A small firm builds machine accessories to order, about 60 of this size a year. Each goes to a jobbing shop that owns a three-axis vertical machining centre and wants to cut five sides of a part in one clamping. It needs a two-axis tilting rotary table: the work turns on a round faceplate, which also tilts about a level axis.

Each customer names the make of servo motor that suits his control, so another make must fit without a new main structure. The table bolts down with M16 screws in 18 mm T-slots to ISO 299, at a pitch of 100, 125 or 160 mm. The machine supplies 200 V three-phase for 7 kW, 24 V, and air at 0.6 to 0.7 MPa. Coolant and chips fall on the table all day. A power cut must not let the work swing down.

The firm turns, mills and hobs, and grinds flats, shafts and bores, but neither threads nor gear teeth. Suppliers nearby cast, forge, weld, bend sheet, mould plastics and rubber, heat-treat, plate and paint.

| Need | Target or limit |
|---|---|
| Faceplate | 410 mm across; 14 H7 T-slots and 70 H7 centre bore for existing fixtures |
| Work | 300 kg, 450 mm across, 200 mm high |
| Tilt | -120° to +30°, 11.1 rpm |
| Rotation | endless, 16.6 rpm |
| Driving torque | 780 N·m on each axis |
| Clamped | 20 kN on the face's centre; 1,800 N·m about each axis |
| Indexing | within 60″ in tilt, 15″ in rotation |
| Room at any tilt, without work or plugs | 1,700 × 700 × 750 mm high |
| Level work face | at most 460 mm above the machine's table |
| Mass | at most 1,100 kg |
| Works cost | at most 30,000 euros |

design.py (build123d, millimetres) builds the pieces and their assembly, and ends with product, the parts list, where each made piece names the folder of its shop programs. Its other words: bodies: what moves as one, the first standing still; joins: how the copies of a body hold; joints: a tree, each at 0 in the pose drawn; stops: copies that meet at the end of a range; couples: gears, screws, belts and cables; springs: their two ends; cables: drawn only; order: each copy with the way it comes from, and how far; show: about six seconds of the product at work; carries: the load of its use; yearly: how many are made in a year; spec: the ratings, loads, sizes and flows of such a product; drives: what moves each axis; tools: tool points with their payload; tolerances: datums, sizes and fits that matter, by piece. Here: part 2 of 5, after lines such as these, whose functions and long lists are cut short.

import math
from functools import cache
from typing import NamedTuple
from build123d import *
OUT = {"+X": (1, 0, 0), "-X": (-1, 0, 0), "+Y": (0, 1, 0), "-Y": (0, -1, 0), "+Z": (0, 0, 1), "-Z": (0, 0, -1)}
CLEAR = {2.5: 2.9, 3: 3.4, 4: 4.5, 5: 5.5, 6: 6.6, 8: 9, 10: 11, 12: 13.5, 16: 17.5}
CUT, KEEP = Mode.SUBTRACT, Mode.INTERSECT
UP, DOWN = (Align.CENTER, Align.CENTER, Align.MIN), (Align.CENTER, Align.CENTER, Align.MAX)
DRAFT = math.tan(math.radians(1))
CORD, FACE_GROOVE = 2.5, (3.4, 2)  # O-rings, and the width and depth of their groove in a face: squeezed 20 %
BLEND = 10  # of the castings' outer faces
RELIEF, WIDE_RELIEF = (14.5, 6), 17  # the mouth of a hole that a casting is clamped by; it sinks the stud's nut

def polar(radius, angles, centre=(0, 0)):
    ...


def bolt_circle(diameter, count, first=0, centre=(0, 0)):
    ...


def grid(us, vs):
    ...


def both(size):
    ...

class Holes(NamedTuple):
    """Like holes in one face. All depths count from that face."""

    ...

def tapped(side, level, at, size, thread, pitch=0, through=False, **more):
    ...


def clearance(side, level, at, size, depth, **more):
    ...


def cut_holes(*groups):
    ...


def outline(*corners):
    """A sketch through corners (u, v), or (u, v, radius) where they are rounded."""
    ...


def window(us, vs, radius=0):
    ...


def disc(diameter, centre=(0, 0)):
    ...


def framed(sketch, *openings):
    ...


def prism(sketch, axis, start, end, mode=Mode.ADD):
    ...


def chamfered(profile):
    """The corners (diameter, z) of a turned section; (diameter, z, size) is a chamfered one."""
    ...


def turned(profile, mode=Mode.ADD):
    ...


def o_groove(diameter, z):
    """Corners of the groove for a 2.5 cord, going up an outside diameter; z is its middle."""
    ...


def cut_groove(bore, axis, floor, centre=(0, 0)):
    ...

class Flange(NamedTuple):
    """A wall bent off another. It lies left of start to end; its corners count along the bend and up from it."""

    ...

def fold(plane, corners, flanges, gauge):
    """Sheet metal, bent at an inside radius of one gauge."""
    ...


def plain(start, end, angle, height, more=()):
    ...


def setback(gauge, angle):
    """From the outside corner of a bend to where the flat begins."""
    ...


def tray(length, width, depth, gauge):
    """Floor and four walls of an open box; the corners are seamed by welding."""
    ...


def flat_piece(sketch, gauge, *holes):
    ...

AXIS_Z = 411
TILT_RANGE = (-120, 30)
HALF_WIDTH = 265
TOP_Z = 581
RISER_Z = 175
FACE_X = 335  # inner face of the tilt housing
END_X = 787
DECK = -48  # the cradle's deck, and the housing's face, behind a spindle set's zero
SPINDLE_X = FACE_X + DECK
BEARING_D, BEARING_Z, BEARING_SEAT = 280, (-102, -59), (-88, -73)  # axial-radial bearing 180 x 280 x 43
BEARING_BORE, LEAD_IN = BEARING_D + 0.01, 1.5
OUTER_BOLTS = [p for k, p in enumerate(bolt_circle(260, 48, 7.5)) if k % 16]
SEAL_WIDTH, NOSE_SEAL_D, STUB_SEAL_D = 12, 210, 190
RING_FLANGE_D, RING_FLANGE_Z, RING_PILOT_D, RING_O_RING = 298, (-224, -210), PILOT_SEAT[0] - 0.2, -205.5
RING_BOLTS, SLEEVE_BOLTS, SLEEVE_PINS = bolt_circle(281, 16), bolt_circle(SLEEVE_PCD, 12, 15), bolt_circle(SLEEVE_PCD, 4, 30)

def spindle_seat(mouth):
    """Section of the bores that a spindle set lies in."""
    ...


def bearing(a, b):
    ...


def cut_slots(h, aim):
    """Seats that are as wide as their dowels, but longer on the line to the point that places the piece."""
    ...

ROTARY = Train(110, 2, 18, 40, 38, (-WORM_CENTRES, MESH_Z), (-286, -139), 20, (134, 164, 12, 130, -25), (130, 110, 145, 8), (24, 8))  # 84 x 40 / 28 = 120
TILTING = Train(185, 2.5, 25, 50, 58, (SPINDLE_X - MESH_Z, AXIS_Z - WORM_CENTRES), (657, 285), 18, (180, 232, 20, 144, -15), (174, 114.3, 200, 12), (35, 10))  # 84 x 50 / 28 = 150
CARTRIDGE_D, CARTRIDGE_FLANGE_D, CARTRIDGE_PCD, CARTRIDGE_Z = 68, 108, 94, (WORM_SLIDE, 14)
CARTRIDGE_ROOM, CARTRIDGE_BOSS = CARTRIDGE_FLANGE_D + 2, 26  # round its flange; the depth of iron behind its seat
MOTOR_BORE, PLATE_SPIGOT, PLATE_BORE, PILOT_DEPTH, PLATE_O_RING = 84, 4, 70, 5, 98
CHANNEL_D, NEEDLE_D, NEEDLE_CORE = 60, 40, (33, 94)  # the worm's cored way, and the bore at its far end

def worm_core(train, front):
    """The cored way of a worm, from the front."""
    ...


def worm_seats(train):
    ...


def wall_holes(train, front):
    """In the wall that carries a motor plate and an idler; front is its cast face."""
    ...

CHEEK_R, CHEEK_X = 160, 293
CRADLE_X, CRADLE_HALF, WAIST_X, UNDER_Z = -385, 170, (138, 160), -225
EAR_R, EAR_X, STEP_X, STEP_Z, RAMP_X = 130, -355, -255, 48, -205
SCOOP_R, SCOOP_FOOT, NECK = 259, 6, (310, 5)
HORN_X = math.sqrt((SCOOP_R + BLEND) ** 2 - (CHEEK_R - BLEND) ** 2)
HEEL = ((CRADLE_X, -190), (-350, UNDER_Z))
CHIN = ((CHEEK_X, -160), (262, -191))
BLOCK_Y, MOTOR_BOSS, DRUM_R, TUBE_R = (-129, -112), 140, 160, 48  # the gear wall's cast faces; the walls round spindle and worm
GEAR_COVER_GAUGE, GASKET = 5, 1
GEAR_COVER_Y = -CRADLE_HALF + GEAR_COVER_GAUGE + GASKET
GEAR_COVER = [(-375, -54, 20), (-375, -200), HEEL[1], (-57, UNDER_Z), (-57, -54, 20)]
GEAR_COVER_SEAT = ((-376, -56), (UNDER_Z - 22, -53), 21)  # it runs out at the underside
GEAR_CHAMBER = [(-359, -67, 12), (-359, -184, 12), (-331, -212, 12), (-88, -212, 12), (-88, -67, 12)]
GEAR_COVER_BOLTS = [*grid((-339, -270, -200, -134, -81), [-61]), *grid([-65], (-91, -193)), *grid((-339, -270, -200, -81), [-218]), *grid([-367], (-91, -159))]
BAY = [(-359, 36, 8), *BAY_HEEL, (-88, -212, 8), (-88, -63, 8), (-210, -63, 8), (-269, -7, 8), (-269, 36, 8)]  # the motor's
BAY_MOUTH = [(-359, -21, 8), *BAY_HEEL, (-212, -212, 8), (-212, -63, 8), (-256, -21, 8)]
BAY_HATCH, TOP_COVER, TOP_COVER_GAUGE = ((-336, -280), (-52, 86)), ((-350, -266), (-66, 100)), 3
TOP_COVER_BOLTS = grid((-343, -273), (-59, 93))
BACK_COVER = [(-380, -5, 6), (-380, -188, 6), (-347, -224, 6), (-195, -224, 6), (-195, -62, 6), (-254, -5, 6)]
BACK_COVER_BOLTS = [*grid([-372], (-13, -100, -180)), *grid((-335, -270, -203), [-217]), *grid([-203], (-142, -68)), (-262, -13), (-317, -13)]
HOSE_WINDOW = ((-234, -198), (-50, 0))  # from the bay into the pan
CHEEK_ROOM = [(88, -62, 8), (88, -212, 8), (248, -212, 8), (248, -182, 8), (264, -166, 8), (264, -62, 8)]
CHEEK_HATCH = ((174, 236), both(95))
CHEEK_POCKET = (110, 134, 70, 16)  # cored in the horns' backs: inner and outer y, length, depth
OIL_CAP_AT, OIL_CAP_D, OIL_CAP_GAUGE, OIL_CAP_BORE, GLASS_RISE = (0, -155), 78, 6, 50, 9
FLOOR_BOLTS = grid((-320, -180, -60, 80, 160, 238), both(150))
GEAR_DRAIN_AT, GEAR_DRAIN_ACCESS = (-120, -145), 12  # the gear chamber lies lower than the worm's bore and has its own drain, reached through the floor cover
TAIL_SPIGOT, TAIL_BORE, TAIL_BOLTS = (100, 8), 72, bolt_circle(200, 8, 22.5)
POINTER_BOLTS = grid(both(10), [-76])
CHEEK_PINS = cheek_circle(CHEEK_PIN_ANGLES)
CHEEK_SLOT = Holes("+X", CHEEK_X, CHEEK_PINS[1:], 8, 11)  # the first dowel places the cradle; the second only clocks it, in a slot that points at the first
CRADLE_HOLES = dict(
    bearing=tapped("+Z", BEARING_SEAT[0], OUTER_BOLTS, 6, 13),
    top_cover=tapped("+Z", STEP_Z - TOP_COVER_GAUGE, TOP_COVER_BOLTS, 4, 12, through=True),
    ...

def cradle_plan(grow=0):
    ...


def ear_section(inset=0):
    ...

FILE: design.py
@cache
def cradle_form(stock=0):
    """The cast faces of the cradle; its sides and ends run on, to be machined."""
    past = 15
    with BuildPart() as ear:
        prism(ear_section(), "X", CRADLE_X - past, STEP_X + 1)
        prism(outline((CRADLE_X - past, -1), (STEP_X + 1, -1), (STEP_X, STEP_Z, 3), (EAR_X, STEP_Z, 4), (EAR_X - 1.6, EAR_R + 5), (CRADLE_X - past, EAR_R + 5)), "Y", *both(CRADLE_HALF), KEEP)
    with BuildPart() as cheek:
        with BuildSketch(Plane.YZ.offset(190)):
            Circle(CHEEK_R)
            Rectangle(2 * CHEEK_R, 70, align=(Align.CENTER, Align.MAX))
        extrude(amount=CHEEK_X + past - 190)
        turned([(0, 170), (0, -80), (2 * (SCOOP_R - 32 * DRAFT), -80), (2 * (SCOOP_R + 218 * DRAFT), 170)], CUT)
        fillet([e for e in cheek.faces().filter_by(GeomType.CONE).edges() if e.bounding_box().max.Z > -60], BLEND)
    with BuildPart() as form:
        prism(outline((CRADLE_X - past, 0), (CRADLE_X - past, HEEL[0][1] + past), (HEEL[1][0] + stock, UNDER_Z - stock), (CHIN[1][0] - 0.7, UNDER_Z - stock), CHIN[1], (CHEEK_X + past, CHIN[0][1] + past), (CHEEK_X + past, DECK),
                      (RAMP_X, DECK, 10), (STEP_X + 1, 0)), "Y", *both(CRADLE_HALF + past))
        add(cheek.part)
        fillet([e for e in form.edges().filter_by_position(Axis.Z, DECK - 0.1, DECK + 0.1) if e.center().X > 190 and abs(e.center().Y) < CHEEK_R + 1], SCOOP_FOOT)
        add(ear.part)
        for way in both(1) if stock else ():
            prism(outline((HORN_X + 0.7, -70), (CHEEK_X + past, -70), (CHEEK_X + past, 0), (HORN_X + 2.3, 0)), "Y", way * (CHEEK_R - 2), way * (CHEEK_R + 2 * stock))
        turned([(0, DECK), (NECK[0], DECK), (NECK[0] - 1, DECK + NECK[1]), (0, DECK + NECK[1])])
    return form.part


@cache
def cradle_rooms():
    """The cored rooms: motor bay, gear chamber and the room under the cheek"""
    with BuildPart() as bay:
        prism(outline(*BAY), "Y", *both(CRADLE_HALF - 15))
        prism(ear_section(13), "X", CRADLE_X, 0, KEEP)
        prism(window((-CRADLE_HALF, BLOCK_Y[1]), (UNDER_Z, -53)), "X", CRADLE_X, 0, CUT)
        prism(disc(MOTOR_BOSS, ROTARY.motor), "Y", -CRADLE_HALF, ROTARY.wall - ROTARY.floor, CUT)
        prism(disc(2 * DRUM_R), "Z", UNDER_Z, 0, CUT)
        prism(disc(2 * TUBE_R, ROTARY.worm), "Y", -CRADLE_HALF, NEEDLE_CORE[1] + 14, CUT)
        prism(disc(CARTRIDGE_ROOM + 14, ROTARY.worm), "Y", -CRADLE_HALF, CARTRIDGE_BOSS - ROTARY.seat, CUT)  # closes the gear chamber behind the cartridge's spot face
        prism(outline(*BAY_MOUTH), "Y", CRADLE_HALF - 20, CRADLE_HALF + 10)
        prism(window(*BAY_HATCH, 8), "Z", 20, STEP_Z + 10)
        prism(window(*HOSE_WINDOW, 8), "Z", UNDER_Z - 10, -200)
    with BuildPart() as chamber:
        prism(outline(*GEAR_CHAMBER), "Y", -CRADLE_HALF - 10, BLOCK_Y[0])
    with BuildPart() as room:
        prism(outline(*CHEEK_ROOM), "Y", *both(CHEEK_R - 15))
        prism(disc(2 * DRUM_R), "Z", UNDER_Z, 0, CUT)
        prism(window(*CHEEK_HATCH, 10), "Z", UNDER_Z - 10, -200)
    with BuildPart() as horns:
        for way in both(1):
            prism(window(sorted(way * y for y in CHEEK_POCKET[:2]), (-18, CHEEK_POCKET[2] - 18), 10), "X", CHEEK_X - CHEEK_POCKET[3], CHEEK_X + 10)
    return bay.part, chamber.part, room.part, horns.part


def top_cover_seat():
    (x0, x1), (y0, y1) = TOP_COVER
    return window((x0 - 0.5, x1 + 0.5), (y0 - 0.5, y1 + 0.5), 8.5)


@cache
def make_cradle():
    with BuildPart() as cradle:
        add(cradle_form())
        prism(cradle_plan(), "Z", UNDER_Z, CHEEK_R + 1, KEEP)
        for room in cradle_rooms():
            add(room, mode=CUT)
        turned(spindle_seat(DECK + NECK[1]), CUT)
        add(worm_core(ROTARY, -CRADLE_HALF), mode=CUT)
        add(worm_seats(ROTARY), mode=CUT)
        prism(disc(MOTOR_BORE, ROTARY.motor), "Y", BLOCK_Y[0], -ROTARY.flange_z, CUT)
        prism(window(*GEAR_COVER_SEAT), "Y", -CRADLE_HALF, GEAR_COVER_Y, CUT)
        prism(top_cover_seat(), "Z", STEP_Z - TOP_COVER_GAUGE, STEP_Z, CUT)
        cut_holes(*CRADLE_HOLES.values())
        cut_slots(CHEEK_SLOT, CHEEK_PINS[0])
    return cradle.part


GEAR_COVER_HOLES = clearance("+Z", GEAR_COVER_GAUGE, GEAR_COVER_BOLTS, 5, GEAR_COVER_GAUGE, sink=11.2)


@cache
def make_gear_cover():
    return flat_piece(outline(*GEAR_COVER), GEAR_COVER_GAUGE, GEAR_COVER_HOLES)


@cache
def make_gear_gasket():
    return flat_piece(framed(outline(*GEAR_COVER), outline(*GEAR_CHAMBER)), GASKET, clearance("+Z", GASKET, GEAR_COVER_BOLTS, 5, GASKET))


TOP_COVER_HOLES = clearance("+Z", TOP_COVER_GAUGE, TOP_COVER_BOLTS, 4, TOP_COVER_GAUGE, sink=8.96)


@cache
def make_top_cover():
    return flat_piece(window(*TOP_COVER, 8), TOP_COVER_GAUGE, TOP_COVER_HOLES)


SHEET, THIN_SHEET = 3, 2
MOTOR_BOX, MOTOR_BOX_AT = (132, 132, 49), (-294, ROTARY.motor[1])  # over the rotary motor's encoder and brake


@cache
def make_back_cover():
    opening = Pos(*MOTOR_BOX_AT) * window(both(MOTOR_BOX[0] / 2 - 5), both(MOTOR_BOX[1] / 2 - 5), 6)
    return flat_piece(framed(outline(*BACK_COVER), opening), SHEET, clearance("+Z", SHEET, BACK_COVER_BOLTS, 5, SHEET))


@cache
def make_motor_box():
    with BuildPart() as box:
        fold(Plane.XY, *tray(*MOTOR_BOX, THIN_SHEET), THIN_SHEET)
    return box.part


# The pan under the cradle covers the brake ring, its hose and the home switch; its back and tail end
PAN_X, PAN_HALF, PAN_Z, PAN_BEVEL = (-305, 134), 133, -288, 38
FLOOR_COVER = ((-330, 257), both(CHEEK_R - 1))


@cache
def make_floor_cover():
    opening = window((PAN_X[0] + 12, PAN_X[1] - 5), both(PAN_HALF - 5), 6)
    return flat_piece(framed(window(*FLOOR_COVER, 6), opening, disc(GEAR_DRAIN_ACCESS, GEAR_DRAIN_AT)), SHEET, clearance("+Z", SHEET, FLOOR_BOLTS, 5, SHEET))


def pan_walls():
    """Floor and walls of the pan: bevelled sides, a sloping tail end and an upright drive end."""
    t, depth, root = THIN_SHEET, UNDER_Z - SHEET - PAN_Z, math.sqrt(0.5)
    back, lift = setback(t, 45), 2 * t * (1 - root)
    x0, x1, half = PAN_X[0] + depth + back, PAN_X[1] - 2 * t, PAN_HALF - PAN_BEVEL - back
    length, bevel, upright = x1 - x0, PAN_BEVEL / root - 2 * back, depth - PAN_BEVEL - back
    walls = []
    for way in both(1):
        along = (lambda s: s) if way > 0 else (lambda s: length - s)
        low, high = -back - lift, -back - lift - bevel * root
        ends = [(along(s), bevel) for s in (high, length + t)][::way]
        span = length + t - high
        past = (lambda s: s) if way > 0 else (lambda s: span - s)
        side = Flange(*ends, 45, [(past(0), 0), (past(span), 0), (past(span), upright), (past(-upright - 2), upright), (past(-4), 2)])
        walls.append(Flange(*[(x0, way * half), (x1, way * half)][::way], 45, [(along(0), 0), (along(length), 0), (along(length + t), 3), (along(length + t), bevel), (along(high), bevel), (along(low - 3 * root), 3)], (side,)))
    inner, knee = PAN_HALF - t - 0.5 - half, PAN_BEVEL + 2
    slope, rise = (depth - lift - t * root) / root, depth - 2 * t
    for start, end, angle, bend, top in (((x0, -half), (x0, half), 45, (knee - lift) / root, slope), ((x1, half), (x1, -half), 90, knee - 2 * t, rise)):
        walls.append(Flange(start, end, angle, [(0, 0), (2 * half, 0), (2 * half + inner, bend), (2 * half + inner, top), (-inner, top), (-inner, bend)]))
    return [(x0, -half), (x1, -half), (x1, half), (x0, half)], walls


@cache
def make_pan():
    with BuildPart() as pan:
        fold(Plane.XY, *pan_walls(), THIN_SHEET)
    return pan.part


OIL_CAP_SPIGOT, OIL_CAP_O_RING = 10, -5
OIL_CAP = [(0, OIL_CAP_GAUGE), (0, -OIL_CAP_SPIGOT), (OIL_CAP_BORE - 0.08, -OIL_CAP_SPIGOT, 1), *o_groove(OIL_CAP_BORE - 0.08, OIL_CAP_O_RING), (OIL_CAP_BORE - 0.08, 0), (OIL_CAP_D, 0), (OIL_CAP_D, OIL_CAP_GAUGE, 0.5)]
OIL_CAP_HOLES = dict(bolts=clearance("+Z", OIL_CAP_GAUGE, bolt_circle(64, 4), 5, OIL_CAP_GAUGE, sink=11.2),
                     jacks=tapped("+Z", OIL_CAP_GAUGE, bolt_circle(64, 2, 135), 4, OIL_CAP_GAUGE, through=True),
                     glass=tapped("+Z", OIL_CAP_GAUGE, [(0, GLASS_RISE)], 20, OIL_CAP_GAUGE + OIL_CAP_SPIGOT, 1.5, through=True))


@cache
def make_oil_cap():
    with BuildPart() as cap:
        turned(OIL_CAP)
        cut_holes(*OIL_CAP_HOLES.values())
    return cap.part


# The pointers that the two scales are read by
ROTARY_POINTER = ([(-16, -6), (16, -6), (16, 6), (10, 10), (10, 26), (-10, 26), (-10, 10), (-16, 6)], [Flange((-10, 26), (10, 26), 90, [(0, 0), (20, 0), (20, 22), (10.5, 32), (9.5, 32), (0, 22)])])
TILT_POINTER = ([(-6, -6), (6, -6), (6, 12), (-6, 12)], [Flange((-6, 12), (6, 12), 90, [(0, 0), (12, 0), (12, 7), (6.5, 11), (5.5, 11), (0, 7)])])
ROTARY_POINTER_HOLES = clearance("+Z", SHEET, [(x, 0) for x, z in POINTER_BOLTS], 4, SHEET)
TILT_POINTER_HOLES = clearance("+Z", SHEET, [(0, 0)], 4, SHEET)


@cache
def make_rotary_pointer():
    with BuildPart() as pointer:
        fold(Plane.XY, *ROTARY_POINTER, SHEET)
        cut_holes(ROTARY_POINTER_HOLES)
    return pointer.part


@cache
def make_tilt_pointer():
    with BuildPart() as pointer:
        fold(Plane.XY, *TILT_POINTER, SHEET)
        cut_holes(TILT_POINTER_HOLES)
    return pointer.part


# ---------------------------------------------------------------- tail support
# The tail shaft and its retainer are drawn with z along the tilt axis' x.

TAIL_X, TAIL_R, TAIL_FOOT, TAIL_PAD, GREASE_AT = (-510, -395), 165, (200, 215), 50, [(-455, 0)]
SPACER = 11.5  # ground at assembly, until both trunnions are in line
TAIL_FOOT_BOLTS = grid((-493, -452.5, -412), both(182.5))
TAIL_PINS = [(-472.75, -173), (-432.25, 173)]  # pull dowels, reamed through foot and base together once the trunnions are in line
TAIL_BEARING, TAIL_BEARING_X, TAIL_HUB_BORE = (100, 150, 24), -470, 134  # cylindrical roller bearing NU 1020
# The tail seal faces the coolant; behind it the bearing lies in grease between two more
TAIL_SEAL, HUB_SEAL, RETAINER_SEAL = (260, 290, 16), (110, 140, SEAL_WIDTH), (95, 120, SEAL_WIDTH)
TAIL_ROOM_X, TAIL_HUB_D, TAIL_WALL, TAIL_RIB = (-492, -432), 190, 18, 12  # the rib carries the grease way down to the hub
CABLE_WELL, CABLE_DOOR = ((-478, -436), both(36)), (both(36), (272, 312))  # up through the foot, and out into the drum
DRUM_D, DRUM_FLANGE_D, DRUM_LENGTH, DRUM_BOLTS = 286, 326, 90, bolt_circle(310, 6, 30)
RETAINER_BOLTS = bolt_circle(170, 6)
TAIL_FLANGE_X, TAIL_NUT, TAIL_SPIGOT_D = -410, (130, 18), TAIL_SPIGOT[0] - 0.06
TAIL_DISH = (274, TAIL_FLANGE_X - 5)  # cast clear of the shaft's flange
TAIL_THREAD_X, TAIL_END_X = TAIL_BEARING_X - TAIL_BEARING[2] - TAIL_NUT[1] - 4, -532
TAIL_SHAFT = [(TAIL_BORE, CRADLE_X + TAIL_SPIGOT[1], 2), (TAIL_BORE, TAIL_END_X, 2), (RETAINER_SEAL[0], TAIL_END_X, LEAD_IN), (RETAINER_SEAL[0], TAIL_THREAD_X), (TAIL_BEARING[0], TAIL_THREAD_X, 1.5),
              (TAIL_BEARING[0], TAIL_THREAD_X + 20), (97, TAIL_THREAD_X + 20), (97, TAIL_THREAD_X + 24), (TAIL_BEARING[0], TAIL_THREAD_X + 24), (TAIL_BEARING[0], TAIL_BEARING_X),
              (HUB_SEAL[0], TAIL_BEARING_X, LEAD_IN), (HUB_SEAL[0], TAIL_FLANGE_X), (TAIL_SEAL[0], TAIL_FLANGE_X, 3), (TAIL_SEAL[0], CRADLE_X, 0.5),
              (TAIL_SPIGOT_D, CRADLE_X), (TAIL_SPIGOT_D, CRADLE_X + TAIL_SPIGOT[1], 1)]  # hollow for the cables
GUIDE_BOLTS = bolt_circle(84, 3, 60)
TAIL_SHAFT_HOLES = dict(bolts=clearance("-Z", TAIL_FLANGE_X, TAIL_BOLTS, 10, CRADLE_X - TAIL_FLANGE_X, head=(18, 11)), guide=tapped("-Z", TAIL_END_X, GUIDE_BOLTS, 4, 10))
RETAINER_SEAL_X = TAIL_END_X + RETAINER_SEAL[2]
RETAINER = [(138, TAIL_BEARING_X - TAIL_BEARING[2], 0.5), (138, RETAINER_SEAL_X + 3), (110, RETAINER_SEAL_X + 3), (110, RETAINER_SEAL_X), (RETAINER_SEAL[1], RETAINER_SEAL_X),
            (RETAINER_SEAL[1], TAIL_END_X, 1), (186, TAIL_END_X, 0.5), (186, TAIL_X[0]), (TAIL_BEARING[1] - 0.06, TAIL_X[0]), (TAIL_BEARING[1] - 0.06, TAIL_BEARING_X - TAIL_BEARING[2], 1)]
RETAINER_HOLES = clearance("-Z", TAIL_END_X, RETAINER_BOLTS, 6, TAIL_X[0] - TAIL_END_X)
TAIL_AXIS = (0, AXIS_Z)
DOOR_BOLTS = grid(both(51), [302])


def on_axis(points):
    return [(y, z + AXIS_Z) for y, z in points]


TAIL_HOLES = dict(
    foot=clearance("-Z", RISER_Z, TAIL_FOOT_BOLTS, 16, TAIL_FOOT[1] - RISER_Z),
    pins=Holes("-Z", RISER_Z, TAIL_PINS, 10, TAIL_FOOT[1] - RISER_Z, True, ream=True),
    pad_plug=tapped("+Z", TOP_Z, [(-412, 0)], 12, 11),
    grease_way=Holes("+Z", TOP_Z, GREASE_AT, 9, TOP_Z - AXIS_Z - TAIL_HUB_BORE / 2 + 1, True),
    grease=tapped("+Z", TOP_Z, GREASE_AT, 10, 12, 1),
    drum=tapped("-X", TAIL_X[0], on_axis(DRUM_BOLTS), 5, 12),
    retainer=tapped("-X", TAIL_X[0], on_axis(RETAINER_BOLTS), 6, 15),
    door=tapped("-X", TAIL_X[0], DOOR_BOLTS, 5, 11),
    vents=Holes("-X", TAIL_X[0], bolt_circle(236, 4, 45, TAIL_AXIS), 9, TAIL_X[1] - TAIL_X[0], True, relief=RELIEF[0]),
    bore=Holes("-X", TAIL_X[0], [TAIL_AXIS], TAIL_HUB_BORE, TAIL_X[1] - TAIL_X[0], True),
    bearing=Holes("-X", TAIL_X[0], [TAIL_AXIS], TAIL_BEARING[1] + 0.03, TAIL_BEARING_X - TAIL_X[0], sink=TAIL_BEARING[1] + 2),
    hub_seal=Holes("+X", TAIL_DISH[1], [TAIL_AXIS], HUB_SEAL[1], HUB_SEAL[2] + 1, sink=HUB_SEAL[1] + 2),
    seal=Holes("+X", TAIL_X[1], [TAIL_AXIS], TAIL_SEAL[1], TAIL_SEAL[2], sink=TAIL_SEAL[1] + 2))


@cache
def make_tail_shaft():
    with BuildPart() as shaft:
        turned(TAIL_SHAFT)
        cut_holes(*TAIL_SHAFT_HOLES.values())
    return shaft.part


@cache
def make_tail_retainer():
    with BuildPart() as retainer:
        turned(RETAINER)
        cut_holes(RETAINER_HOLES)
    return retainer.part


class Line(NamedTuple):
    """A cable or hose of the rotary axis."""

    d: float
    gland: int
    angle: float  # of its gland in the guide; the hose lies on the axis
    door: tuple
    loop_x: float
    lane: tuple  # its place in the bundle that runs through the base


# Glands hold the lines at both ends of the 0.5 m in which they twist: in the floor of a guide that lines the tail shaft, and in a plate over the cable door.
# They lie straight at the middle of the tilt, and so twist 75 degrees each way; the hose has a swivel instead
POWER_LINE, ENCODER_LINE = Line(11, 20, 0, (23, 293), -589, (-6, 6)), Line(8, 16, 100, (-3, 293), -579, (6, 6))
SWITCH_LINE, HOSE_LINE = Line(4, 12, 220, (-24, 302), -564, (6, -6)), Line(6, 12, None, (-24, 284), -570, (-6, -6))
CABLE_LINES = (POWER_LINE, ENCODER_LINE, SWITCH_LINE)
GLAND_R, GLAND_PITCH, SWIVEL_THREAD = 21.5, 1.5, 12
GUIDE_BORE, GUIDE_D, GUIDE_FLANGE, GUIDE_FLOOR, GUIDE_MOUTH_R = 64, TAIL_BORE - 0.3, (94, 5), (-416, -406), 4
GUIDE_MOUTH = TAIL_END_X - GUIDE_FLANGE[1]
GUIDE = [(0, GUIDE_FLOOR[1]), (0, GUIDE_FLOOR[0]), (GUIDE_BORE, GUIDE_FLOOR[0]), (GUIDE_BORE, GUIDE_MOUTH), (GUIDE_FLANGE[0], GUIDE_MOUTH, 0.5), (GUIDE_FLANGE[0], TAIL_END_X), (GUIDE_D, TAIL_END_X),
         (GUIDE_D, GUIDE_FLOOR[1], 1)]
GUIDE_GLANDS = [tapped("+Z", GUIDE_FLOOR[1], polar(GLAND_R, [line.angle]), line.gland, GUIDE_FLOOR[1] - GUIDE_FLOOR[0], GLAND_PITCH, True) for line in CABLE_LINES]
GUIDE_HOLES = dict(bolts=clearance("-Z", GUIDE_MOUTH, GUIDE_BOLTS, 4, GUIDE_FLANGE[1]),
                   swivel=tapped("+Z", GUIDE_FLOOR[1], [(0, 0)], SWIVEL_THREAD, GUIDE_FLOOR[1] - GUIDE_FLOOR[0], GLAND_PITCH, True))


@cache
def make_cable_guide():
    with BuildPart() as guide:
        turned(GUIDE)
        fillet(guide.faces().sort_by(Axis.Z)[0].inner_wires()[0].edges(), GUIDE_MOUTH_R)
        cut_holes(*GUIDE_HOLES.values(), *GUIDE_GLANDS)
    return guide.part


DOOR_GAUGE, DOOR_PLATE = 8, (both(62), (CABLE_DOOR[1][0], 316))
DOOR_GLANDS = [tapped("-Z", 0, [line.door], line.gland, DOOR_GAUGE, GLAND_PITCH, True) for line in (*CABLE_LINES, HOSE_LINE)]
DOOR_HOLES = clearance("-Z", 0, DOOR_BOLTS, 5, DOOR_GAUGE)


@cache
def make_gland_plate():
    return flat_piece(window(*DOOR_PLATE, 4) & disc(DRUM_D - 2 * THIN_SHEET - 2, TAIL_AXIS), DOOR_GAUGE, DOOR_HOLES, *DOOR_GLANDS)


def tail_section(grow=0, stock=0):
    """Seen along the axis; stock lies on the machined faces."""
    with BuildSketch() as sketch:
        with Locations(TAIL_AXIS):
            Circle(TAIL_R + grow)
        add(window(both(TAIL_R + grow), (RISER_Z, AXIS_Z)))
        add(window(both(TAIL_FOOT[0] + grow), (RISER_Z - stock - grow, TAIL_FOOT[1] + stock + grow)))
        add(window(both(TAIL_PAD + grow), (AXIS_Z, TOP_Z + stock + grow)))
        fillet(sketch.vertices().filter_by_position(Axis.Y, TOP_Z - 20, TOP_Z - 5), BLEND - grow)
    return sketch.sketch


@cache
def tail_room():
    """The cored room round the hub, which the cables climb through"""
    inner = TAIL_R - TAIL_WALL
    with BuildPart() as room:
        with BuildSketch(Plane.YZ.offset(TAIL_ROOM_X[0])):
            add(disc(2 * inner, TAIL_AXIS))
            add(outline((-inner, AXIS_Z), (-inner, RISER_Z + 20, 10), (inner, RISER_Z + 20, 10), (inner, AXIS_Z)))
            add(disc(TAIL_HUB_D, TAIL_AXIS), mode=CUT)
            add(window(both(TAIL_RIB), (AXIS_Z, TOP_Z)), mode=CUT)
        extrude(amount=TAIL_ROOM_X[1] - TAIL_ROOM_X[0])
        prism(window(*CABLE_WELL, 8), "Z", RISER_Z - 10, RISER_Z + 30)
        prism(window(*CABLE_DOOR, 10), "X", TAIL_X[0] - 10, TAIL_ROOM_X[0] + 10)
    return room.part


@cache
def make_tail_housing():
    with BuildPart() as housing:
        prism(tail_section(), "X", *TAIL_X)
        add(tail_room(), mode=CUT)
        prism(disc(TAIL_DISH[0], TAIL_AXIS), "X", TAIL_DISH[1], TAIL_X[1], CUT)
        cut_holes(*TAIL_HOLES.values())
    return housing.part


@cache
def make_tail_spacer():
    return flat_piece(framed(window(TAIL_X, both(TAIL_FOOT[0])), window(*CABLE_WELL, 8)), SPACER, clearance("+Z", SPACER, TAIL_FOOT_BOLTS, 16, SPACER), Holes("+Z", SPACER, TAIL_PINS, 12, SPACER, True))


DRUM_CORNER = 3  # inside; spun, and so not quite sharp
DRUM_HOLES = clearance("-Z", DRUM_LENGTH - THIN_SHEET, DRUM_BOLTS, 5, THIN_SHEET)


@cache
def make_drum():
    t, r, rim = THIN_SHEET, DRUM_D / 2, DRUM_FLANGE_D / 2
    with BuildPart() as drum:
        revolve(Plane.XZ * outline((0, 0), (r, 0, DRUM_CORNER + t), (r, DRUM_LENGTH - t, DRUM_CORNER), (rim, DRUM_LENGTH - t), (rim, DRUM_LENGTH), (r - t, DRUM_LENGTH, DRUM_CORNER + t), (r - t, t, DRUM_CORNER), (0, t)), Axis.Z)
        cut_holes(DRUM_HOLES)
    return drum.part


# ---------------------------------------------------------------- tilt housing

HOUSING_X, HOUSING_Y = (FACE_X, 530), (-TILTING.seat, HALF_WIDTH - SHEET)
FOOT_X, FOOT_Z, LIP_X = (300, 565), 208, 546
FOOT_BOLTS = [*grid([317], (-165, 0, 165)), *grid([548], (-123, 0, 123))]
FOOT_PINS = grid([317], both(82))  # pull dowels, reamed through foot and base together once the tilt axis lies along the guide keys
BEARING_GREASE = [(SPINDLE_X - sum(BEARING_SEAT) / 2, 0)]  # down to the groove round the tilt bearing, which lies above its oil
ROOM_X, ROOM_Y, ROOM_Z, ROOM_DRUM_R = 353, (-165, 247), (195, 566), 157  # cored from the back of the hood
SERVICE_DOOR = ((ROOM_X, 514), (305, ROOM_Z[1]))  # to the boosters
BOOSTERS, BOOSTER_D, BOOSTER_CAP = grid((396, 486), [184]), 76, (86, 13)
BOOSTER_BOLTS = grid(both(34), both(34))
OIL_CUPS, FILLER_AT = grid((421, 459), [244]), [(414, 38)]
NAME_PLATE = ((433, 495), (-85, 30))
NAME_PLATE_BOLTS = grid((439, 489), (-79, -27.5, 24))
SERVICE_COVER, SERVICE_BOLTS = ((FACE_X, HOUSING_X[1] - 0.5), (RISER_Z + 1, TOP_Z)), [*grid((344, 521), (186, 315, 445, 573.5)), (432.5, 186), (432.5, 573.5)]
CASE_BOLTS, CASE_PINS = [(363, 204), (505, 208), (363, 338), (490, 334), (365, 398), (495, 440), (365, 548), (495, 548)], [(510, 345), (430, 548)]
HOOD_TOP_BOLTS, HOOD_BACK_BOLTS = grid([538], (-153, -93, 93, 225)), grid([538], (225, 385, 545))
POINTER_ANGLE = 90 + TILT_RANGE[1]
TILT_POINTER_AT = polar(CHEEK_R + 20, [POINTER_ANGLE], TAIL_AXIS)
SPINDLE_AT = Plane((SPINDLE_X, 0, AXIS_Z), x_dir=OUT["+Z"], z_dir=OUT["-X"]).location


def across(points):
    """A spindle set's points, on a face of the tilt housing."""
    return [(y, AXIS_Z + x) for x, y in points]

HOUSING_HOLES = dict(
    bearing=tapped("-X", SPINDLE_X - BEARING_SEAT[0], across(OUTER_BOLTS), 6, 13),
    vents=tapped("-X", FACE_X, [(-147, 556), (227, 556), (227, 225)], 16, ROOM_X - FACE_X, 1.5, through=True),
    pointer=tapped("-X", FACE_X, TILT_POINTER_AT, 4, 9),
    jacking=tapped("-X", FOOT_X[0], grid(both(126), [193]), 12, 20),
    brake=tapped("+X", SPINDLE_X - RING_FLANGE_Z[1], across(RING_BOLTS), 8, 16),
    foot=clearance("-Z", RISER_Z, FOOT_BOLTS, 16, FOOT_Z - RISER_Z),
    foot_pins=Holes("+Z", FOOT_Z, FOOT_PINS, 12, FOOT_Z - RISER_Z, True, ream=True),
    notches=Holes("+Z", TOP_Z - SHEET, FOOT_BOLTS[3:], 26, TOP_Z - SHEET - ROOM_Z[1], True),  # in the hood's ledge, for the driver of the rear foot screws
    boosters=Holes("+Z", TOP_Z, BOOSTERS, BOOSTER_D, TOP_Z - ROOM_Z[1], True, sink=BOOSTER_D + 1),
    booster_caps=tapped("+Z", TOP_Z, [(x + u, y + v) for x, y in BOOSTERS for u, v in BOOSTER_BOLTS], 6, TOP_Z - ROOM_Z[1], through=True),
    oil_cups=tapped("+Z", TOP_Z, OIL_CUPS, 22, TOP_Z - ROOM_Z[1], 1.5, through=True),
    top_plugs=tapped("+Z", TOP_Z, [(358, 241), (396, 110), (486, 121), (515, -131)], 10, TOP_Z - ROOM_Z[1], 1, through=True),
    filler_way=Holes("+Z", TOP_Z, FILLER_AT, 9, 48, True),
    filler=tapped("+Z", TOP_Z, FILLER_AT, 10, 12, 1),
    grease_way=Holes("+Z", TOP_Z, BEARING_GREASE, 5, TOP_Z - AXIS_Z - BEARING_D / 2 + 1, True),
    grease=tapped("+Z", TOP_Z, BEARING_GREASE, 10, 12, 1),
    lifting=tapped("+Z", TOP_Z, grid((380, 506), both(82)), 16, 25),
    name_plate=tapped("+Z", TOP_Z, NAME_PLATE_BOLTS, 3, 6),
    hood_top=tapped("+Z", TOP_Z - SHEET, HOOD_TOP_BOLTS, 5, 9),
    cartridge=tapped("-Y", HOUSING_Y[0], TILTING.cartridge_bolts, 6, 18),
    case_vents=tapped("-Y", HOUSING_Y[0], CASE_BOLTS[:2], 8, ROOM_Y[0] - HOUSING_Y[0], through=True, relief=WIDE_RELIEF),
    case=tapped("-Y", HOUSING_Y[0], CASE_BOLTS[2:], 8, 19),
    case_pins=Holes("-Y", HOUSING_Y[0], CASE_PINS, 8, 11, ream=True),
    back_vents=Holes("+Y", HOUSING_Y[1], CASE_BOLTS[:2], 6.8, HOUSING_Y[1] - ROOM_Y[1], True),
    service=tapped("+Y", HOUSING_Y[1], SERVICE_BOLTS, 5, 9),
    hood_back=tapped("+Y", HOUSING_Y[1], HOOD_BACK_BOLTS, 5, 9))


@cache
def housing_rooms():
    (y0, y1), (z0, z1) = ROOM_Y, ROOM_Z
    with BuildSketch() as section:
        add(outline((y0, 475), (-96, 475), (-96, z1), (y0, z1)))
        add(outline((y0, z0), (y1, z0), (y1, z1), (96, z1), (96, 347), (y0, 347)))
        add(disc(2 * ROOM_DRUM_R, TAIL_AXIS), mode=CUT)
        fillet(section.vertices(), 5)
    with BuildPart() as rooms:
        prism(section.sketch, "X", ROOM_X, LIP_X + 10)
        prism(disc(2 * TUBE_R, TILTING.worm), "Y", HOUSING_Y[0], NEEDLE_CORE[1] + 14, CUT)
        prism(disc(CARTRIDGE_PCD + 18, TILTING.worm), "Y", HOUSING_Y[0], CARTRIDGE_BOSS - TILTING.seat, CUT)
        prism(window((HOUSING_X[1] - 14, FOOT_X[1]), (RISER_Z, FOOT_Z + 6)), "Y", HOUSING_Y[0], HOUSING_Y[1], CUT)
        prism(window(*SERVICE_DOOR, 5), "Y", y1 - 10, HOUSING_Y[1] + 10)
    return rooms.part


@cache
def make_tilt_housing():
    with BuildPart() as housing:
        prism(window(HOUSING_Y, (RISER_Z, TOP_Z)), "X", *HOUSING_X)
        prism(window(both(TILTING.seat), (RISER_Z, FOOT_Z)), "X", *FOOT_X)
        prism(outline((HOUSING_Y[0], TOP_Z - SHEET), (HOUSING_Y[0], ROOM_Z[1]), (ROOM_Y[1], ROOM_Z[1]), (ROOM_Y[1], RISER_Z), (HOUSING_Y[1], RISER_Z), (HOUSING_Y[1], TOP_Z - SHEET)), "X", HOUSING_X[1], LIP_X)
        add(housing_rooms(), mode=CUT)
        revolve(Plane(SPINDLE_AT * Plane.XZ.location) * outline(*[(d / 2, z) for d, z in chamfered(spindle_seat(DECK))]), Axis((0, 0, AXIS_Z), OUT["+X"]), mode=CUT)
        add(worm_core(TILTING, HOUSING_Y[0]), mode=CUT)
        add(worm_seats(TILTING), mode=CUT)
        cut_holes(*HOUSING_HOLES.values())
    return housing.part


@cache
def make_service_cover():
    return flat_piece(window(*SERVICE_COVER, 2), SHEET, clearance("+Z", SHEET, SERVICE_BOLTS, 5, SHEET))


@cache
def make_name_plate():
    return flat_piece(window(*NAME_PLATE, 10), THIN_SHEET, clearance("+Z", THIN_SHEET, NAME_PLATE_BOLTS, 3, THIN_SHEET))


# Air-to-oil booster, 65 to 18: air at 0.6 MPa gives 1990 N, less 200 of spring and 150 of seals, and so 6.4 MPa of oil; z = 0 is the housing's top
# At rest the plunger's cup stands free in a gallery, which the refill port opens into; a taper leads it into the oil bore, and it meets no port.
# A second cup, on a thicker land, shuts the gallery off from the spring's room. The spring lifts with 125 N or more, and the idle cups rub with about 50.
# The piston rides on two PTFE rings, and its steel touches no bore. The bores are honed, and barrel and piston are nickel-plated all over.
AIR_BORE, GALLERY_BORE, OIL_BORE, BARREL_COLLAR, BARREL_NECK = 65, 22, 18, (80, 5), 54
BARREL_FLAT, BACK_FLAT = 25, 21  # one for the ports; the other clears the cast wall round the tilt spindle
AIR_FLOOR, BARREL_STEP, GALLERY_END, OIL_FLOOR, BARREL_END = -100, -108, -153, -217, -239
PISTON_Z, LAND_END, PLUNGER_END, SPRING_BOSS = (-40, -25), -118, GALLERY_END, 46
STROKE, CLAMP_STROKE = 34, 24  # 6 bring the cup into the bore, and 18 fill hose and brake
AIR_PORT, VENT_Z, OIL_PORTS = -24, -94, (-149, -190, -213)  # refill, and the two pressure switches
OIL_MOUTH, COLLAR_O_RING = (25, AIR_FLOOR - 2), 70
TAPER_MOUTH = (OIL_BORE + 1, GALLERY_END - 0.3 * (GALLERY_BORE - OIL_BORE - 1))
CUP_TAPER = [TAPER_MOUTH, (OIL_BORE, TAPER_MOUTH[1] - 0.5 / math.tan(math.radians(20)))]
BARREL = [(AIR_BORE, BARREL_COLLAR[1], LEAD_IN), (AIR_BORE, AIR_FLOOR), (OIL_MOUTH[0], AIR_FLOOR), OIL_MOUTH, (GALLERY_BORE, OIL_MOUTH[1] - 0.3 * (OIL_MOUTH[0] - GALLERY_BORE)),
          (GALLERY_BORE, GALLERY_END), *CUP_TAPER, (OIL_BORE, OIL_FLOOR), (0, OIL_FLOOR - 0.3 * OIL_BORE), (0, BARREL_END), (BARREL_NECK, BARREL_END, 1), (BARREL_NECK, BARREL_STEP),
          (BOOSTER_D - 0.1, BARREL_STEP, 6), (BOOSTER_D - 0.1, 0), (BARREL_COLLAR[0], 0), (BARREL_COLLAR[0], BARREL_COLLAR[1], 0.5)]
AIR_FLAT = BOOSTER_D / 2 - 1
BARREL_HOLES = dict(
    air=tapped("+Y", AIR_FLAT, [(0, AIR_PORT)], 5, AIR_FLAT - AIR_BORE / 2 + 0.5, through=True),
    vent=Holes("+Y", BOOSTER_D / 2, [(0, VENT_Z)], 3, 6, True),
    oil=tapped("+Y", BARREL_FLAT, grid([0], OIL_PORTS), 10, 9.5, 1),
    oil_ways=Holes("+Y", BARREL_FLAT, grid([0], OIL_PORTS), 3, BARREL_FLAT - OIL_BORE / 2 + 0.5, True),
    outlet=tapped("-Z", BARREL_END, [(0, 0)], 10, 9.5, 1),
    outlet_way=Holes("-Z", BARREL_END, [(0, 0)], 5, 18, True))
CUP_WIDTH, CUP_GROOVE = 4.5, 5
OIL_CUP_SEAL, GALLERY_CUP, AIR_CUP = (OIL_BORE, 3, PLUNGER_END + 3), (GALLERY_BORE, 3, LAND_END + 8), (AIR_BORE, 4, PISTON_Z[0] + 7.5)  # bore, section, and where the groove begins
WEAR_WIDTH, WEAR_SLIT, LAND_RING, HEAD_RING = 4, 1.5, (GALLERY_BORE, 1.5, LAND_END + 2), (AIR_BORE, 1.5, PISTON_Z[0] + 1.5)
WEAR_PLAY = 0.07  # off the diameter of the guide rings' grooves: room for the nickel on piston and bore
PLUNGER_D, LAND_D, PISTON_D = OIL_BORE - 0.2, GALLERY_BORE - 0.2, AIR_BORE - 0.5


def cup_groove(diameter, cup, width=CUP_GROOVE, play=0):
    bore, section, z = cup
    root = bore - 2 * section - play
    return [(diameter, z), (root, z), (root, z + width), (diameter, z + width)]


PISTON = [(0, BARREL_COLLAR[1]), (0, PLUNGER_END), (PLUNGER_D, PLUNGER_END, 1), *cup_groove(PLUNGER_D, OIL_CUP_SEAL), (PLUNGER_D, LAND_END), (LAND_D, LAND_END, 0.5),
          *cup_groove(LAND_D, LAND_RING, WEAR_WIDTH, WEAR_PLAY), *cup_groove(LAND_D, GALLERY_CUP), (LAND_D, AIR_FLOOR + STROKE), (SPRING_BOSS, AIR_FLOOR + STROKE, 1), (SPRING_BOSS, PISTON_Z[0]),
          (PISTON_D, PISTON_Z[0], 0.5), *cup_groove(PISTON_D, HEAD_RING, WEAR_WIDTH, WEAR_PLAY), *cup_groove(PISTON_D, AIR_CUP), (PISTON_D, PISTON_Z[1], 1), (16, PISTON_Z[1]), (16, BARREL_COLLAR[1], 1)]
SPRING = (3.5, 58, 3, 100)  # wire, outside, active coils, free length


@cache
def make_booster_barrel():
    with BuildPart() as barrel:
        turned(BARREL)
        for start, end in ((BARREL_FLAT, BARREL_NECK), (-BARREL_NECK, -BACK_FLAT)):
            prism(window(both(BARREL_NECK / 2), (BARREL_END, BARREL_STEP - 10)), "Y", start, end, CUT)
        prism(window(both(BARREL_NECK / 2), (AIR_PORT - 9, AIR_PORT + 9)), "Y", AIR_FLAT, BARREL_NECK, CUT)
        cut_holes(*BARREL_HOLES.values())
    return barrel.part


@cache
def make_booster_piston():
    with BuildPart() as piston:
        turned(PISTON)
    return piston.part


@cache
def make_booster_spring():
    with BuildPart() as spring:
        Cylinder(SPRING[1] / 2, PISTON_Z[0] - AIR_FLOOR, align=UP)
        Cylinder(SPRING[1] / 2 - SPRING[0], PISTON_Z[0] - AIR_FLOOR, align=UP, mode=CUT)
    return spring.part


BOOSTER_CAP_HOLES = dict(bolts=clearance("+Z", BOOSTER_CAP[1], BOOSTER_BOLTS, 6, BOOSTER_CAP[1], head=(11, 6.5)),
                         plug=tapped("+Z", BOOSTER_CAP[1], [(0, 0)], 10, BOOSTER_CAP[1] - BARREL_COLLAR[1], 1, through=True),  # for a depth gauge, which reads the stroke
                         collar=Holes("-Z", 0, [(0, 0)], BARREL_COLLAR[0] + 0.2, BARREL_COLLAR[1]))


@cache
def make_booster_cap():
    with BuildPart() as cap:
        prism(window(both(BOOSTER_CAP[0] / 2), both(BOOSTER_CAP[0] / 2), 4), "Z", 0, BOOSTER_CAP[1])
        cut_holes(*BOOSTER_CAP_HOLES.values())
        cut_groove(COLLAR_O_RING, "Z", BARREL_COLLAR[1])
    return cap.part


# ---------------------------------------------------------------- gear case, with the valve chamber over it

CASE_Y, RIM, CASE_FLOOR = (-HALF_WIDTH, HOUSING_Y[0]), 15, TILTING.floor + 1
FRONT_GAUGE, EDGE, SEAM_GAP = 8, 7.5, 1
SEAM = [(FACE_X, 367), (483, 367), (524, 409), (END_X, 409)]
LEFT, RIGHT, LOW, HIGH = FACE_X + EDGE, END_X - EDGE, RISER_Z + EDGE, TOP_Z - EDGE
UPPER_BOLTS = [*grid((LEFT, 514, 654, RIGHT), [HIGH]), (LEFT, 484), (RIGHT, 484), *grid((LEFT, 467), [SEAM[0][1] + EDGE]), *grid((654, RIGHT), [SEAM[3][1] + EDGE])]
LOWER_BOLTS = [*grid((LEFT, 514, 654, RIGHT), [LOW]), (LEFT, 272), (RIGHT, 252), (RIGHT, 331), *grid((LEFT, 467), [SEAM[0][1] - EDGE]), *grid((654, RIGHT), [SEAM[3][1] - EDGE])]
CASE_WINDOW = ((590, 720), (440, 498))  # for the cables and air lines
VALVES, VALVE_BOLTS = grid((420, 540), [500]), grid(both(22), [0])
TERMINALS, TERMINAL_BOLTS = (665, 536), grid(both(80), [0])
CASE_SLOT = Holes("+Y", CASE_Y[1], CASE_PINS[1:], 8, 11)  # the first dowel places the case; the second only clocks it, in a slot that points at the first
CASE_O_RING = 118  # round the cartridge, against the tilt housing
EARTH_AT = grid([732], (394, 412, 430, 448))  # for the supply's earth, and for the leads of panel, end cover and hood
HOOD_FRONT_BOLTS, FLOOR_FRONT_BOLTS = [(619, 573), (769, 573), (769, 520)], grid((640, 760), [187.5])
HOOD_END_BOLTS, HOOD_LAP = grid([-193], (216, 341, 466)), -200
CASE_HOLES = dict(
    **wall_holes(TILTING, CASE_FLOOR),
    mounting=clearance("-Y", -CASE_FLOOR, CASE_BOLTS, 8, CASE_FLOOR + CASE_Y[1], head=(16, 1)),
    cartridge=Holes("-Y", -CASE_FLOOR, [TILTING.worm], CARTRIDGE_ROOM, CASE_FLOOR + CASE_Y[1], True),
    motor=Holes("+Y", CASE_Y[1], [TILTING.motor], MOTOR_BORE, CASE_FLOOR + CASE_Y[1], True, sink=MOTOR_BORE + 2),
    covers=tapped("-Y", CASE_Y[0], UPPER_BOLTS + LOWER_BOLTS, 6, 14),
    fittings=tapped("-Y", -CASE_FLOOR, [(x + u, z + v) for x, z in VALVES for u, v in VALVE_BOLTS] + [(TERMINALS[0] + u, TERMINALS[1] + v) for u, v in TERMINAL_BOLTS], 4, 10),
    pin=CASE_SLOT._replace(at=CASE_PINS[:1], ream=True),
    earth=tapped("+Y", CASE_Y[1], EARTH_AT, 6, 11),
    hood_front=tapped("+Y", CASE_Y[1], HOOD_FRONT_BOLTS, 5, 10),
    hood_floor=tapped("+Y", CASE_Y[1], FLOOR_FRONT_BOLTS, 5, 10),
    bath_vent=tapped("-Y", -CASE_FLOOR, [(555, 380)], 10, CASE_FLOOR + CASE_Y[1], 1, through=True),  # from the gear chamber into the hood
    reliefs=Holes("+Y", CASE_Y[1], [CASE_BOLTS[0], CASE_BOLTS[6], CASE_BOLTS[7], TILTING.plate_bolts[0]], CLEAR[8], RELIEF[1], relief=RELIEF[0]),
    glass=tapped("-X", FACE_X, [(-232, 267)], 20, RIM, 1.5, through=True),
    filler=tapped("-X", FACE_X, [(-232, 326)], 10, RIM, 1, through=True),
    lock=tapped("-X", FACE_X, grid([-197], (267, 289)), 10, 13),  # for the shipping lock
    drain=tapped("+X", END_X, [(-232, 200)], 10, RIM, 1, through=True),
    hood=tapped("+X", END_X - SHEET, HOOD_END_BOLTS, 5, 9),
    top_plug=tapped("+Z", TOP_Z, [(363, -195)], 10, 8, 1),
    breather=tapped("+Z", TOP_Z, [(760, -232)], 10, RIM, 1, through=True))  # lets the valves' exhaust out


def front_panel(upper, inset=0, gap=SEAM_GAP / 2, radius=0):
    """The case's front over or under the seam, set in from its edges and from the seam."""
    way = 1 if upper else -1
    shift = gap * math.tan(math.radians(bearing(SEAM[1], SEAM[2]) / 2))
    x0, x1, edge = FACE_X + inset, END_X - inset, TOP_Z - inset if upper else RISER_Z + inset
    seam = [(x0, SEAM[0][1] + way * gap), *[(x - way * shift, z + way * gap) for x, z in SEAM[1:3]], (x1, SEAM[3][1] + way * gap)]
    return outline(*[(*p, radius) for p in (*seam, (x1, edge), (x0, edge))])


def case_chambers():
    return [front_panel(upper, RIM, RIM, 5) for upper in (True, False)]


@cache
def make_gear_case():
    with BuildPart() as case:
        prism(window((FACE_X, END_X), (RISER_Z, TOP_Z)), "Y", *CASE_Y)
        for chamber in case_chambers():
            prism(chamber, "Y", CASE_Y[0], -CASE_FLOOR, CUT)
        prism(window(*CASE_WINDOW, 12), "Y", *CASE_Y, CUT)
        prism(window((HOOD_LAP - 1, CASE_Y[1]), (RISER_Z, TOP_Z)), "X", END_X - SHEET, END_X, CUT)
        cut_groove(CASE_O_RING, "Y", CASE_Y[1] - FACE_GROOVE[1], TILTING.worm)
        cut_slots(CASE_SLOT, CASE_PINS[0])
        cut_holes(*CASE_HOLES.values())
    return case.part


DATA_PLATE, DATA_PLATES, SERIAL_PLATE, SERIAL_AT = (80, 60), grid([414], (527, 466)), (63, 38), (490, 538)


def plate_rivets(size, centre=(0, 0)):
    return grid([centre[0] + u for u in both(size[0] / 2 - 3.5)], [centre[1] + v for v in both(size[1] / 2 - 3.5)])


UPPER_HOLES = dict(bolts=clearance("+Z", FRONT_GAUGE, UPPER_BOLTS, 6, FRONT_GAUGE, head=(11, 5)),
                   plates=tapped("+Z", FRONT_GAUGE, [p for at in DATA_PLATES for p in plate_rivets(DATA_PLATE, at)] + plate_rivets(SERIAL_PLATE, SERIAL_AT), 2.5, 5))
LOWER_HOLES = dict(bolts=clearance("+Z", FRONT_GAUGE, LOWER_BOLTS, 6, FRONT_GAUGE, head=(11, 5)))


@cache
def make_upper_cover():
    return flat_piece(front_panel(True), FRONT_GAUGE, *UPPER_HOLES.values())


@cache
def make_lower_cover():
    return flat_piece(front_panel(False), FRONT_GAUGE, *LOWER_HOLES.values())


@cache
def make_case_gasket():
    return flat_piece(framed(window((FACE_X, END_X), (RISER_Z, TOP_Z)), *case_chambers()), GASKET, clearance("+Z", GASKET, UPPER_BOLTS + LOWER_BOLTS, 6, GASKET))


def label(size):
    return flat_piece(window(both(size[0] / 2), both(size[1] / 2), 1), 1, clearance("+Z", 1, plate_rivets(size), 2.5, 1))


@cache
def make_data_plate():
    return label(DATA_PLATE)


@cache
def make_serial_plate():
    return label(SERIAL_PLATE)


TAG = (34, 14)  # stuck on beside the fillers, the drain and the grease nipple


@cache
def make_tag():
    return flat_piece(window(both(TAG[0] / 2), both(TAG[1] / 2), 1), 1)


# ---------------------------------------------------------------- motor hood and guard
# The hood is drawn on its end wall, seen from inside: x is the frame's -y, y its z.

HOOD_RIDGE, HOOD_EAVE = 570, 503
# A plate is welded to the roof's front edge, reaches so far under it, and is screwed to the gear case on a gasket, which is squeezed by a fifth
HOOD_BAND, HOOD_GASKET, HOOD_SEAM = 19, 2, 1.6
# The hood's floor is a tray. It lies on the base and against gear case, hood and hood back, and is screwed to each in sealant; it drains down the cable well
HOOD_SILL, SILL_TONGUE, FLOOR_LIP, FRONT_LIP = 596, (LIP_X + 1, 232), 198, 194
SILL_BOLTS, SILL_BACK_BOLTS, SILL_BASE_BOLTS = grid((-230, -35, 160), [188]), grid((570, 665, 760), [188]), [*grid([608], (-160, -30, 100, 230)), (558, 244)]
EARTH_STUD = (6, 12)  # clinched into panel, end cover and hood, on bare metal
HOOD_SLOPE = math.degrees(math.atan2(TOP_Z - HOOD_EAVE, END_X - HOOD_RIDGE))
HOOD_WINDOW, END_COVER = ((-148, 244), (234, 466)), ((-165, 262), (215, 485))
END_BOLTS = [*grid((-90, 60, 180), (224, 476)), *grid([-156], (272, 423)), (253, 272)]
GUARD, GUARD_AT = (210, 112, 119), (153, 392)
PANEL_BOLTS = grid((-94, 0, 94), both(45))
POWER_SOCKETS, SIGNAL_SOCKETS, AIR_INLET = grid((-30, 62), [14]), grid((-70, 18), [-24]), (-72, 21)
# MS 3102 24-10 and MS 3112 16-26: flange, screws, shell, and the circles of contacts as diameter and count
POWER_SOCKET, SIGNAL_SOCKET = (44.5, 34.9, 36.1, ((0, 1), (19, 6))), (31, 24.6, 23.4, ((4, 2), (10, 9), (16, 15)))
SOCKET_KEYS = {"Tilt power socket": 0, "Rotary power socket": 80, "Rotary signal socket": 0, "Tilt signal socket": 60}  # the inserts' turn, so that no plug fits the other axis
CLINCH_NUT = (5.4, 0.9, 7.9, 2)  # M4: diameter and length of the shank, and of the body
HOOD_AT = Plane((END_X, 0, 0), x_dir=OUT["-Y"], z_dir=OUT["-X"]).location


def hood_walls():
    y0, y1, step = -HOUSING_Y[1], -HOUSING_Y[0] - HOOD_SEAM - SHEET, HOOD_EAVE - HOOD_BAND
    high = HOOD_EAVE - setback(SHEET, 90 - HOOD_SLOPE)
    roof = math.hypot(TOP_Z - HOOD_EAVE, END_X - HOOD_RIDGE) - setback(SHEET, 90 - HOOD_SLOPE) - setback(SHEET, HOOD_SLOPE)
    ledge, end = (HOOD_RIDGE - x - 0.5 - setback(SHEET, HOOD_SLOPE) for x in (LIP_X, HOUSING_X[1]))
    narrow, wide = y1 - y0, HOUSING_Y[1] - HOUSING_Y[0]
    ridge = Flange((0, roof), (narrow, roof), HOOD_SLOPE, [(0, 0), (narrow, 0), (narrow, ledge), (wide, ledge), (wide, end), (0, end)])
    wall = [(y0, RISER_Z), (-HOOD_LAP, RISER_Z, 3), (-HOOD_LAP, step, 3), (y1, step), (y1, high), (y0, high)]
    return wall, [plain((y0, high), (y1, high), 90 - HOOD_SLOPE, roof, (ridge,))]


def floor_walls():
    """The hood's floor, and its lips at the back, the end and the front; their corners are seamed by welding."""
    back, lap = setback(SHEET, 90), SHEET - 0.2
    end, front, rear = END_X - SHEET - back, HOUSING_Y[0] + back, HOUSING_Y[1] - back
    floor = [(HOOD_SILL, front), (HOOD_SILL, SILL_TONGUE[1], 6), SILL_TONGUE, (SILL_TONGUE[0], rear), (end, rear), (end, front)]
    lips = []
    for start, stop, top, before, after in zip(floor[3:], [*floor[4:], floor[0]], (FLOOR_LIP, FLOOR_LIP, FRONT_LIP), (0, lap, lap), (lap, lap, 0)):
        length, rise = math.dist(start, stop), top - RISER_Z - back
        lips.append(Flange(start, stop, 90, [(0, 0), (length, 0), (length + after, lap), (length + after, rise), (-before, rise), (-before, lap)]))
    return floor, lips


def over_floor(points):
    return [(u, z - RISER_Z) for u, z in points]


def stud_hole(at, gauge):
    return Holes("-Z", 0, [at], EARTH_STUD[0], gauge, True)


def hood_opening():
    return window([-y for y in HOOD_WINDOW[0]], HOOD_WINDOW[1], 10)


HOOD_HOLES = dict(lap=clearance("-Z", 0, [(-y, z) for y, z in HOOD_END_BOLTS], 5, SHEET),
                  cover=Holes("-Z", 0, [(-y, z) for y, z in END_BOLTS], CLINCH_NUT[0], SHEET, True),
                  floor=clearance("-Z", 0, SILL_BOLTS, 4, SHEET),
                  earth=stud_hole((30, 479), SHEET),
                  top=clearance("+Y", TOP_Z, [(-y, END_X - x) for x, y in HOOD_TOP_BOLTS], 5, SHEET))
SILL_HOLES = dict(end=Holes("+X", END_X - SHEET, over_floor([(-u, z) for u, z in SILL_BOLTS]), CLINCH_NUT[0], SHEET, True),
                  back=Holes("+Y", HOUSING_Y[1], over_floor(SILL_BACK_BOLTS), CLINCH_NUT[0], SHEET, True),
                  front=clearance("-Y", HOUSING_Y[0], over_floor(FLOOR_FRONT_BOLTS), 5, SHEET),
                  base=clearance("+Z", SHEET, SILL_BASE_BOLTS, 5, SHEET))
HOOD_BACK_HOLES = dict(housing=clearance("-Z", 0, HOOD_BACK_BOLTS, 5, SHEET), floor=clearance("-Z", 0, SILL_BACK_BOLTS, 4, SHEET))
END_EARTH = stud_hole((-20, 430), THIN_SHEET)


@cache
def make_hood():
    with BuildPart() as hood:
        fold(Plane.XY, *hood_walls(), SHEET)
        prism(hood_opening(), "Z", 0, SHEET, CUT)
        cut_holes(*HOOD_HOLES.values())
    return hood.part


@cache
def make_hood_floor():
    with BuildPart() as floor:
        fold(Plane.XY, *floor_walls(), SHEET)
        cut_holes(*SILL_HOLES.values())
    return floor.part


@cache
def make_hood_back():
    corners = [(HOUSING_X[1] + 0.5, RISER_Z), (END_X, RISER_Z), (END_X, HOOD_EAVE, 6), (HOOD_RIDGE, TOP_Z, 6), (HOUSING_X[1] + 0.5, TOP_Z)]
    return flat_piece(outline(*corners), SHEET, *HOOD_BACK_HOLES.values())


def hood_flange(gauge):
    corners = [(LIP_X + 0.5, TOP_Z), (LIP_X + 0.5, TOP_Z - HOOD_BAND), (HOOD_RIDGE, TOP_Z - HOOD_BAND), (END_X, HOOD_EAVE - HOOD_BAND), (END_X, TOP_Z, 3)]
    return flat_piece(outline(*corners), gauge, clearance("+Z", gauge, HOOD_FRONT_BOLTS, 5, gauge))


@cache
def make_hood_front():
    return hood_flange(SHEET)


@cache
def make_hood_gasket():
    return hood_flange(HOOD_GASKET)


@cache
def make_end_cover():
    opening = Pos(*GUARD_AT) * window(both(GUARD[0] / 2 - 6), both(GUARD[1] / 2 - 6), 6)
    return flat_piece(framed(window(*END_COVER, 4), opening), THIN_SHEET, clearance("+Z", THIN_SHEET, END_BOLTS, 4, THIN_SHEET), END_EARTH)


GUARD_HOLES = Holes("-Z", 0, PANEL_BOLTS, CLINCH_NUT[0], SHEET, True)


def guard_opening():
    return window(both(88), both(38), 6)


@cache
def make_guard():
    with BuildPart() as guard:
        fold(Plane.XY, *tray(*GUARD, SHEET), SHEET)
        prism(guard_opening(), "Z", 0, SHEET, CUT)
        cut_holes(GUARD_HOLES)
    return guard.part


def socket_bolts(kind, centre=(0, 0)):
    return grid([centre[0] + u for u in both(kind[1] / 2)], [centre[1] + v for v in both(kind[1] / 2)])


PANEL_HOLES = dict(
    bolts=clearance("+Z", SHEET, PANEL_BOLTS, 4, SHEET),
    power=Holes("+Z", SHEET, POWER_SOCKETS, POWER_SOCKET[2] + 1, SHEET, True),
    signal=Holes("+Z", SHEET, SIGNAL_SOCKETS, SIGNAL_SOCKET[2] + 1, SHEET, True),
    sockets=tapped("+Z", SHEET, [p for kind, ats in ((POWER_SOCKET, POWER_SOCKETS), (SIGNAL_SOCKET, SIGNAL_SOCKETS)) for at in ats for p in socket_bolts(kind, at)], 3, SHEET, through=True),
    air=Holes("+Z", SHEET, [AIR_INLET], 16.5, SHEET, True),
    earth=stud_hole((50, -26), SHEET))


@cache
def make_socket_panel():
    return flat_piece(window(both(GUARD[0] / 2 - 2), both(GUARD[1] / 2 - 2), 5), SHEET, *PANEL_HOLES.values())


# ---------------------------------------------------------------- base

BASE_X, TAIL_RISER_Z, SHOULDER_Z = (-510, 620), RISER_Z - SPACER, 128
DECK_FRONT, DECK_BACK, DUCT_TOP = (-HALF_WIDTH, 70), (175, 94), (195, 141)  # the deck slopes, so that chips and coolant run off
HOLD_DOWNS = [(x + u, way * y) for x, side in ((-373, 1), (0, -1), (278, -1)) for u, y in ((0, 100), (25 * side, 125), (0, 160)) for way in both(1)]  # M16, on ISO 299 T-slots at 100, 125 or 160
HOLD_DOWN_SEAT, HOLD_DOWN_MOUTH = (26, 58), DECK_BACK[1] + 6
DATUM_STRIP = (35, 0.5)  # height and depth of the face along the front that the table is trued by
SHOULDER_LIP, DECK_BLENDS = 8, (12, 5)  # under the tail spacer; at the tail riser and the drive riser
RISER_COVER_GAUGE = 4
TAIL_COVER, TAIL_COVER_AT, TAIL_MOUTH = (93, 106), (-447, 57), ((-478, -416), (24, 92))
DRIVE_COVER, DRIVE_COVER_AT, DRIVE_MOUTH = (215, 134), (459, 92), ((372, 546), (44, 140))
DUCT, DUCT_COVER = ((-455, 380), (200, HALF_WIDTH), (80, 120)), ((-385, 290), (66, 134))
DUCT_BOLTS = grid((-375, -211, -47, 117, 280), (73, 127))
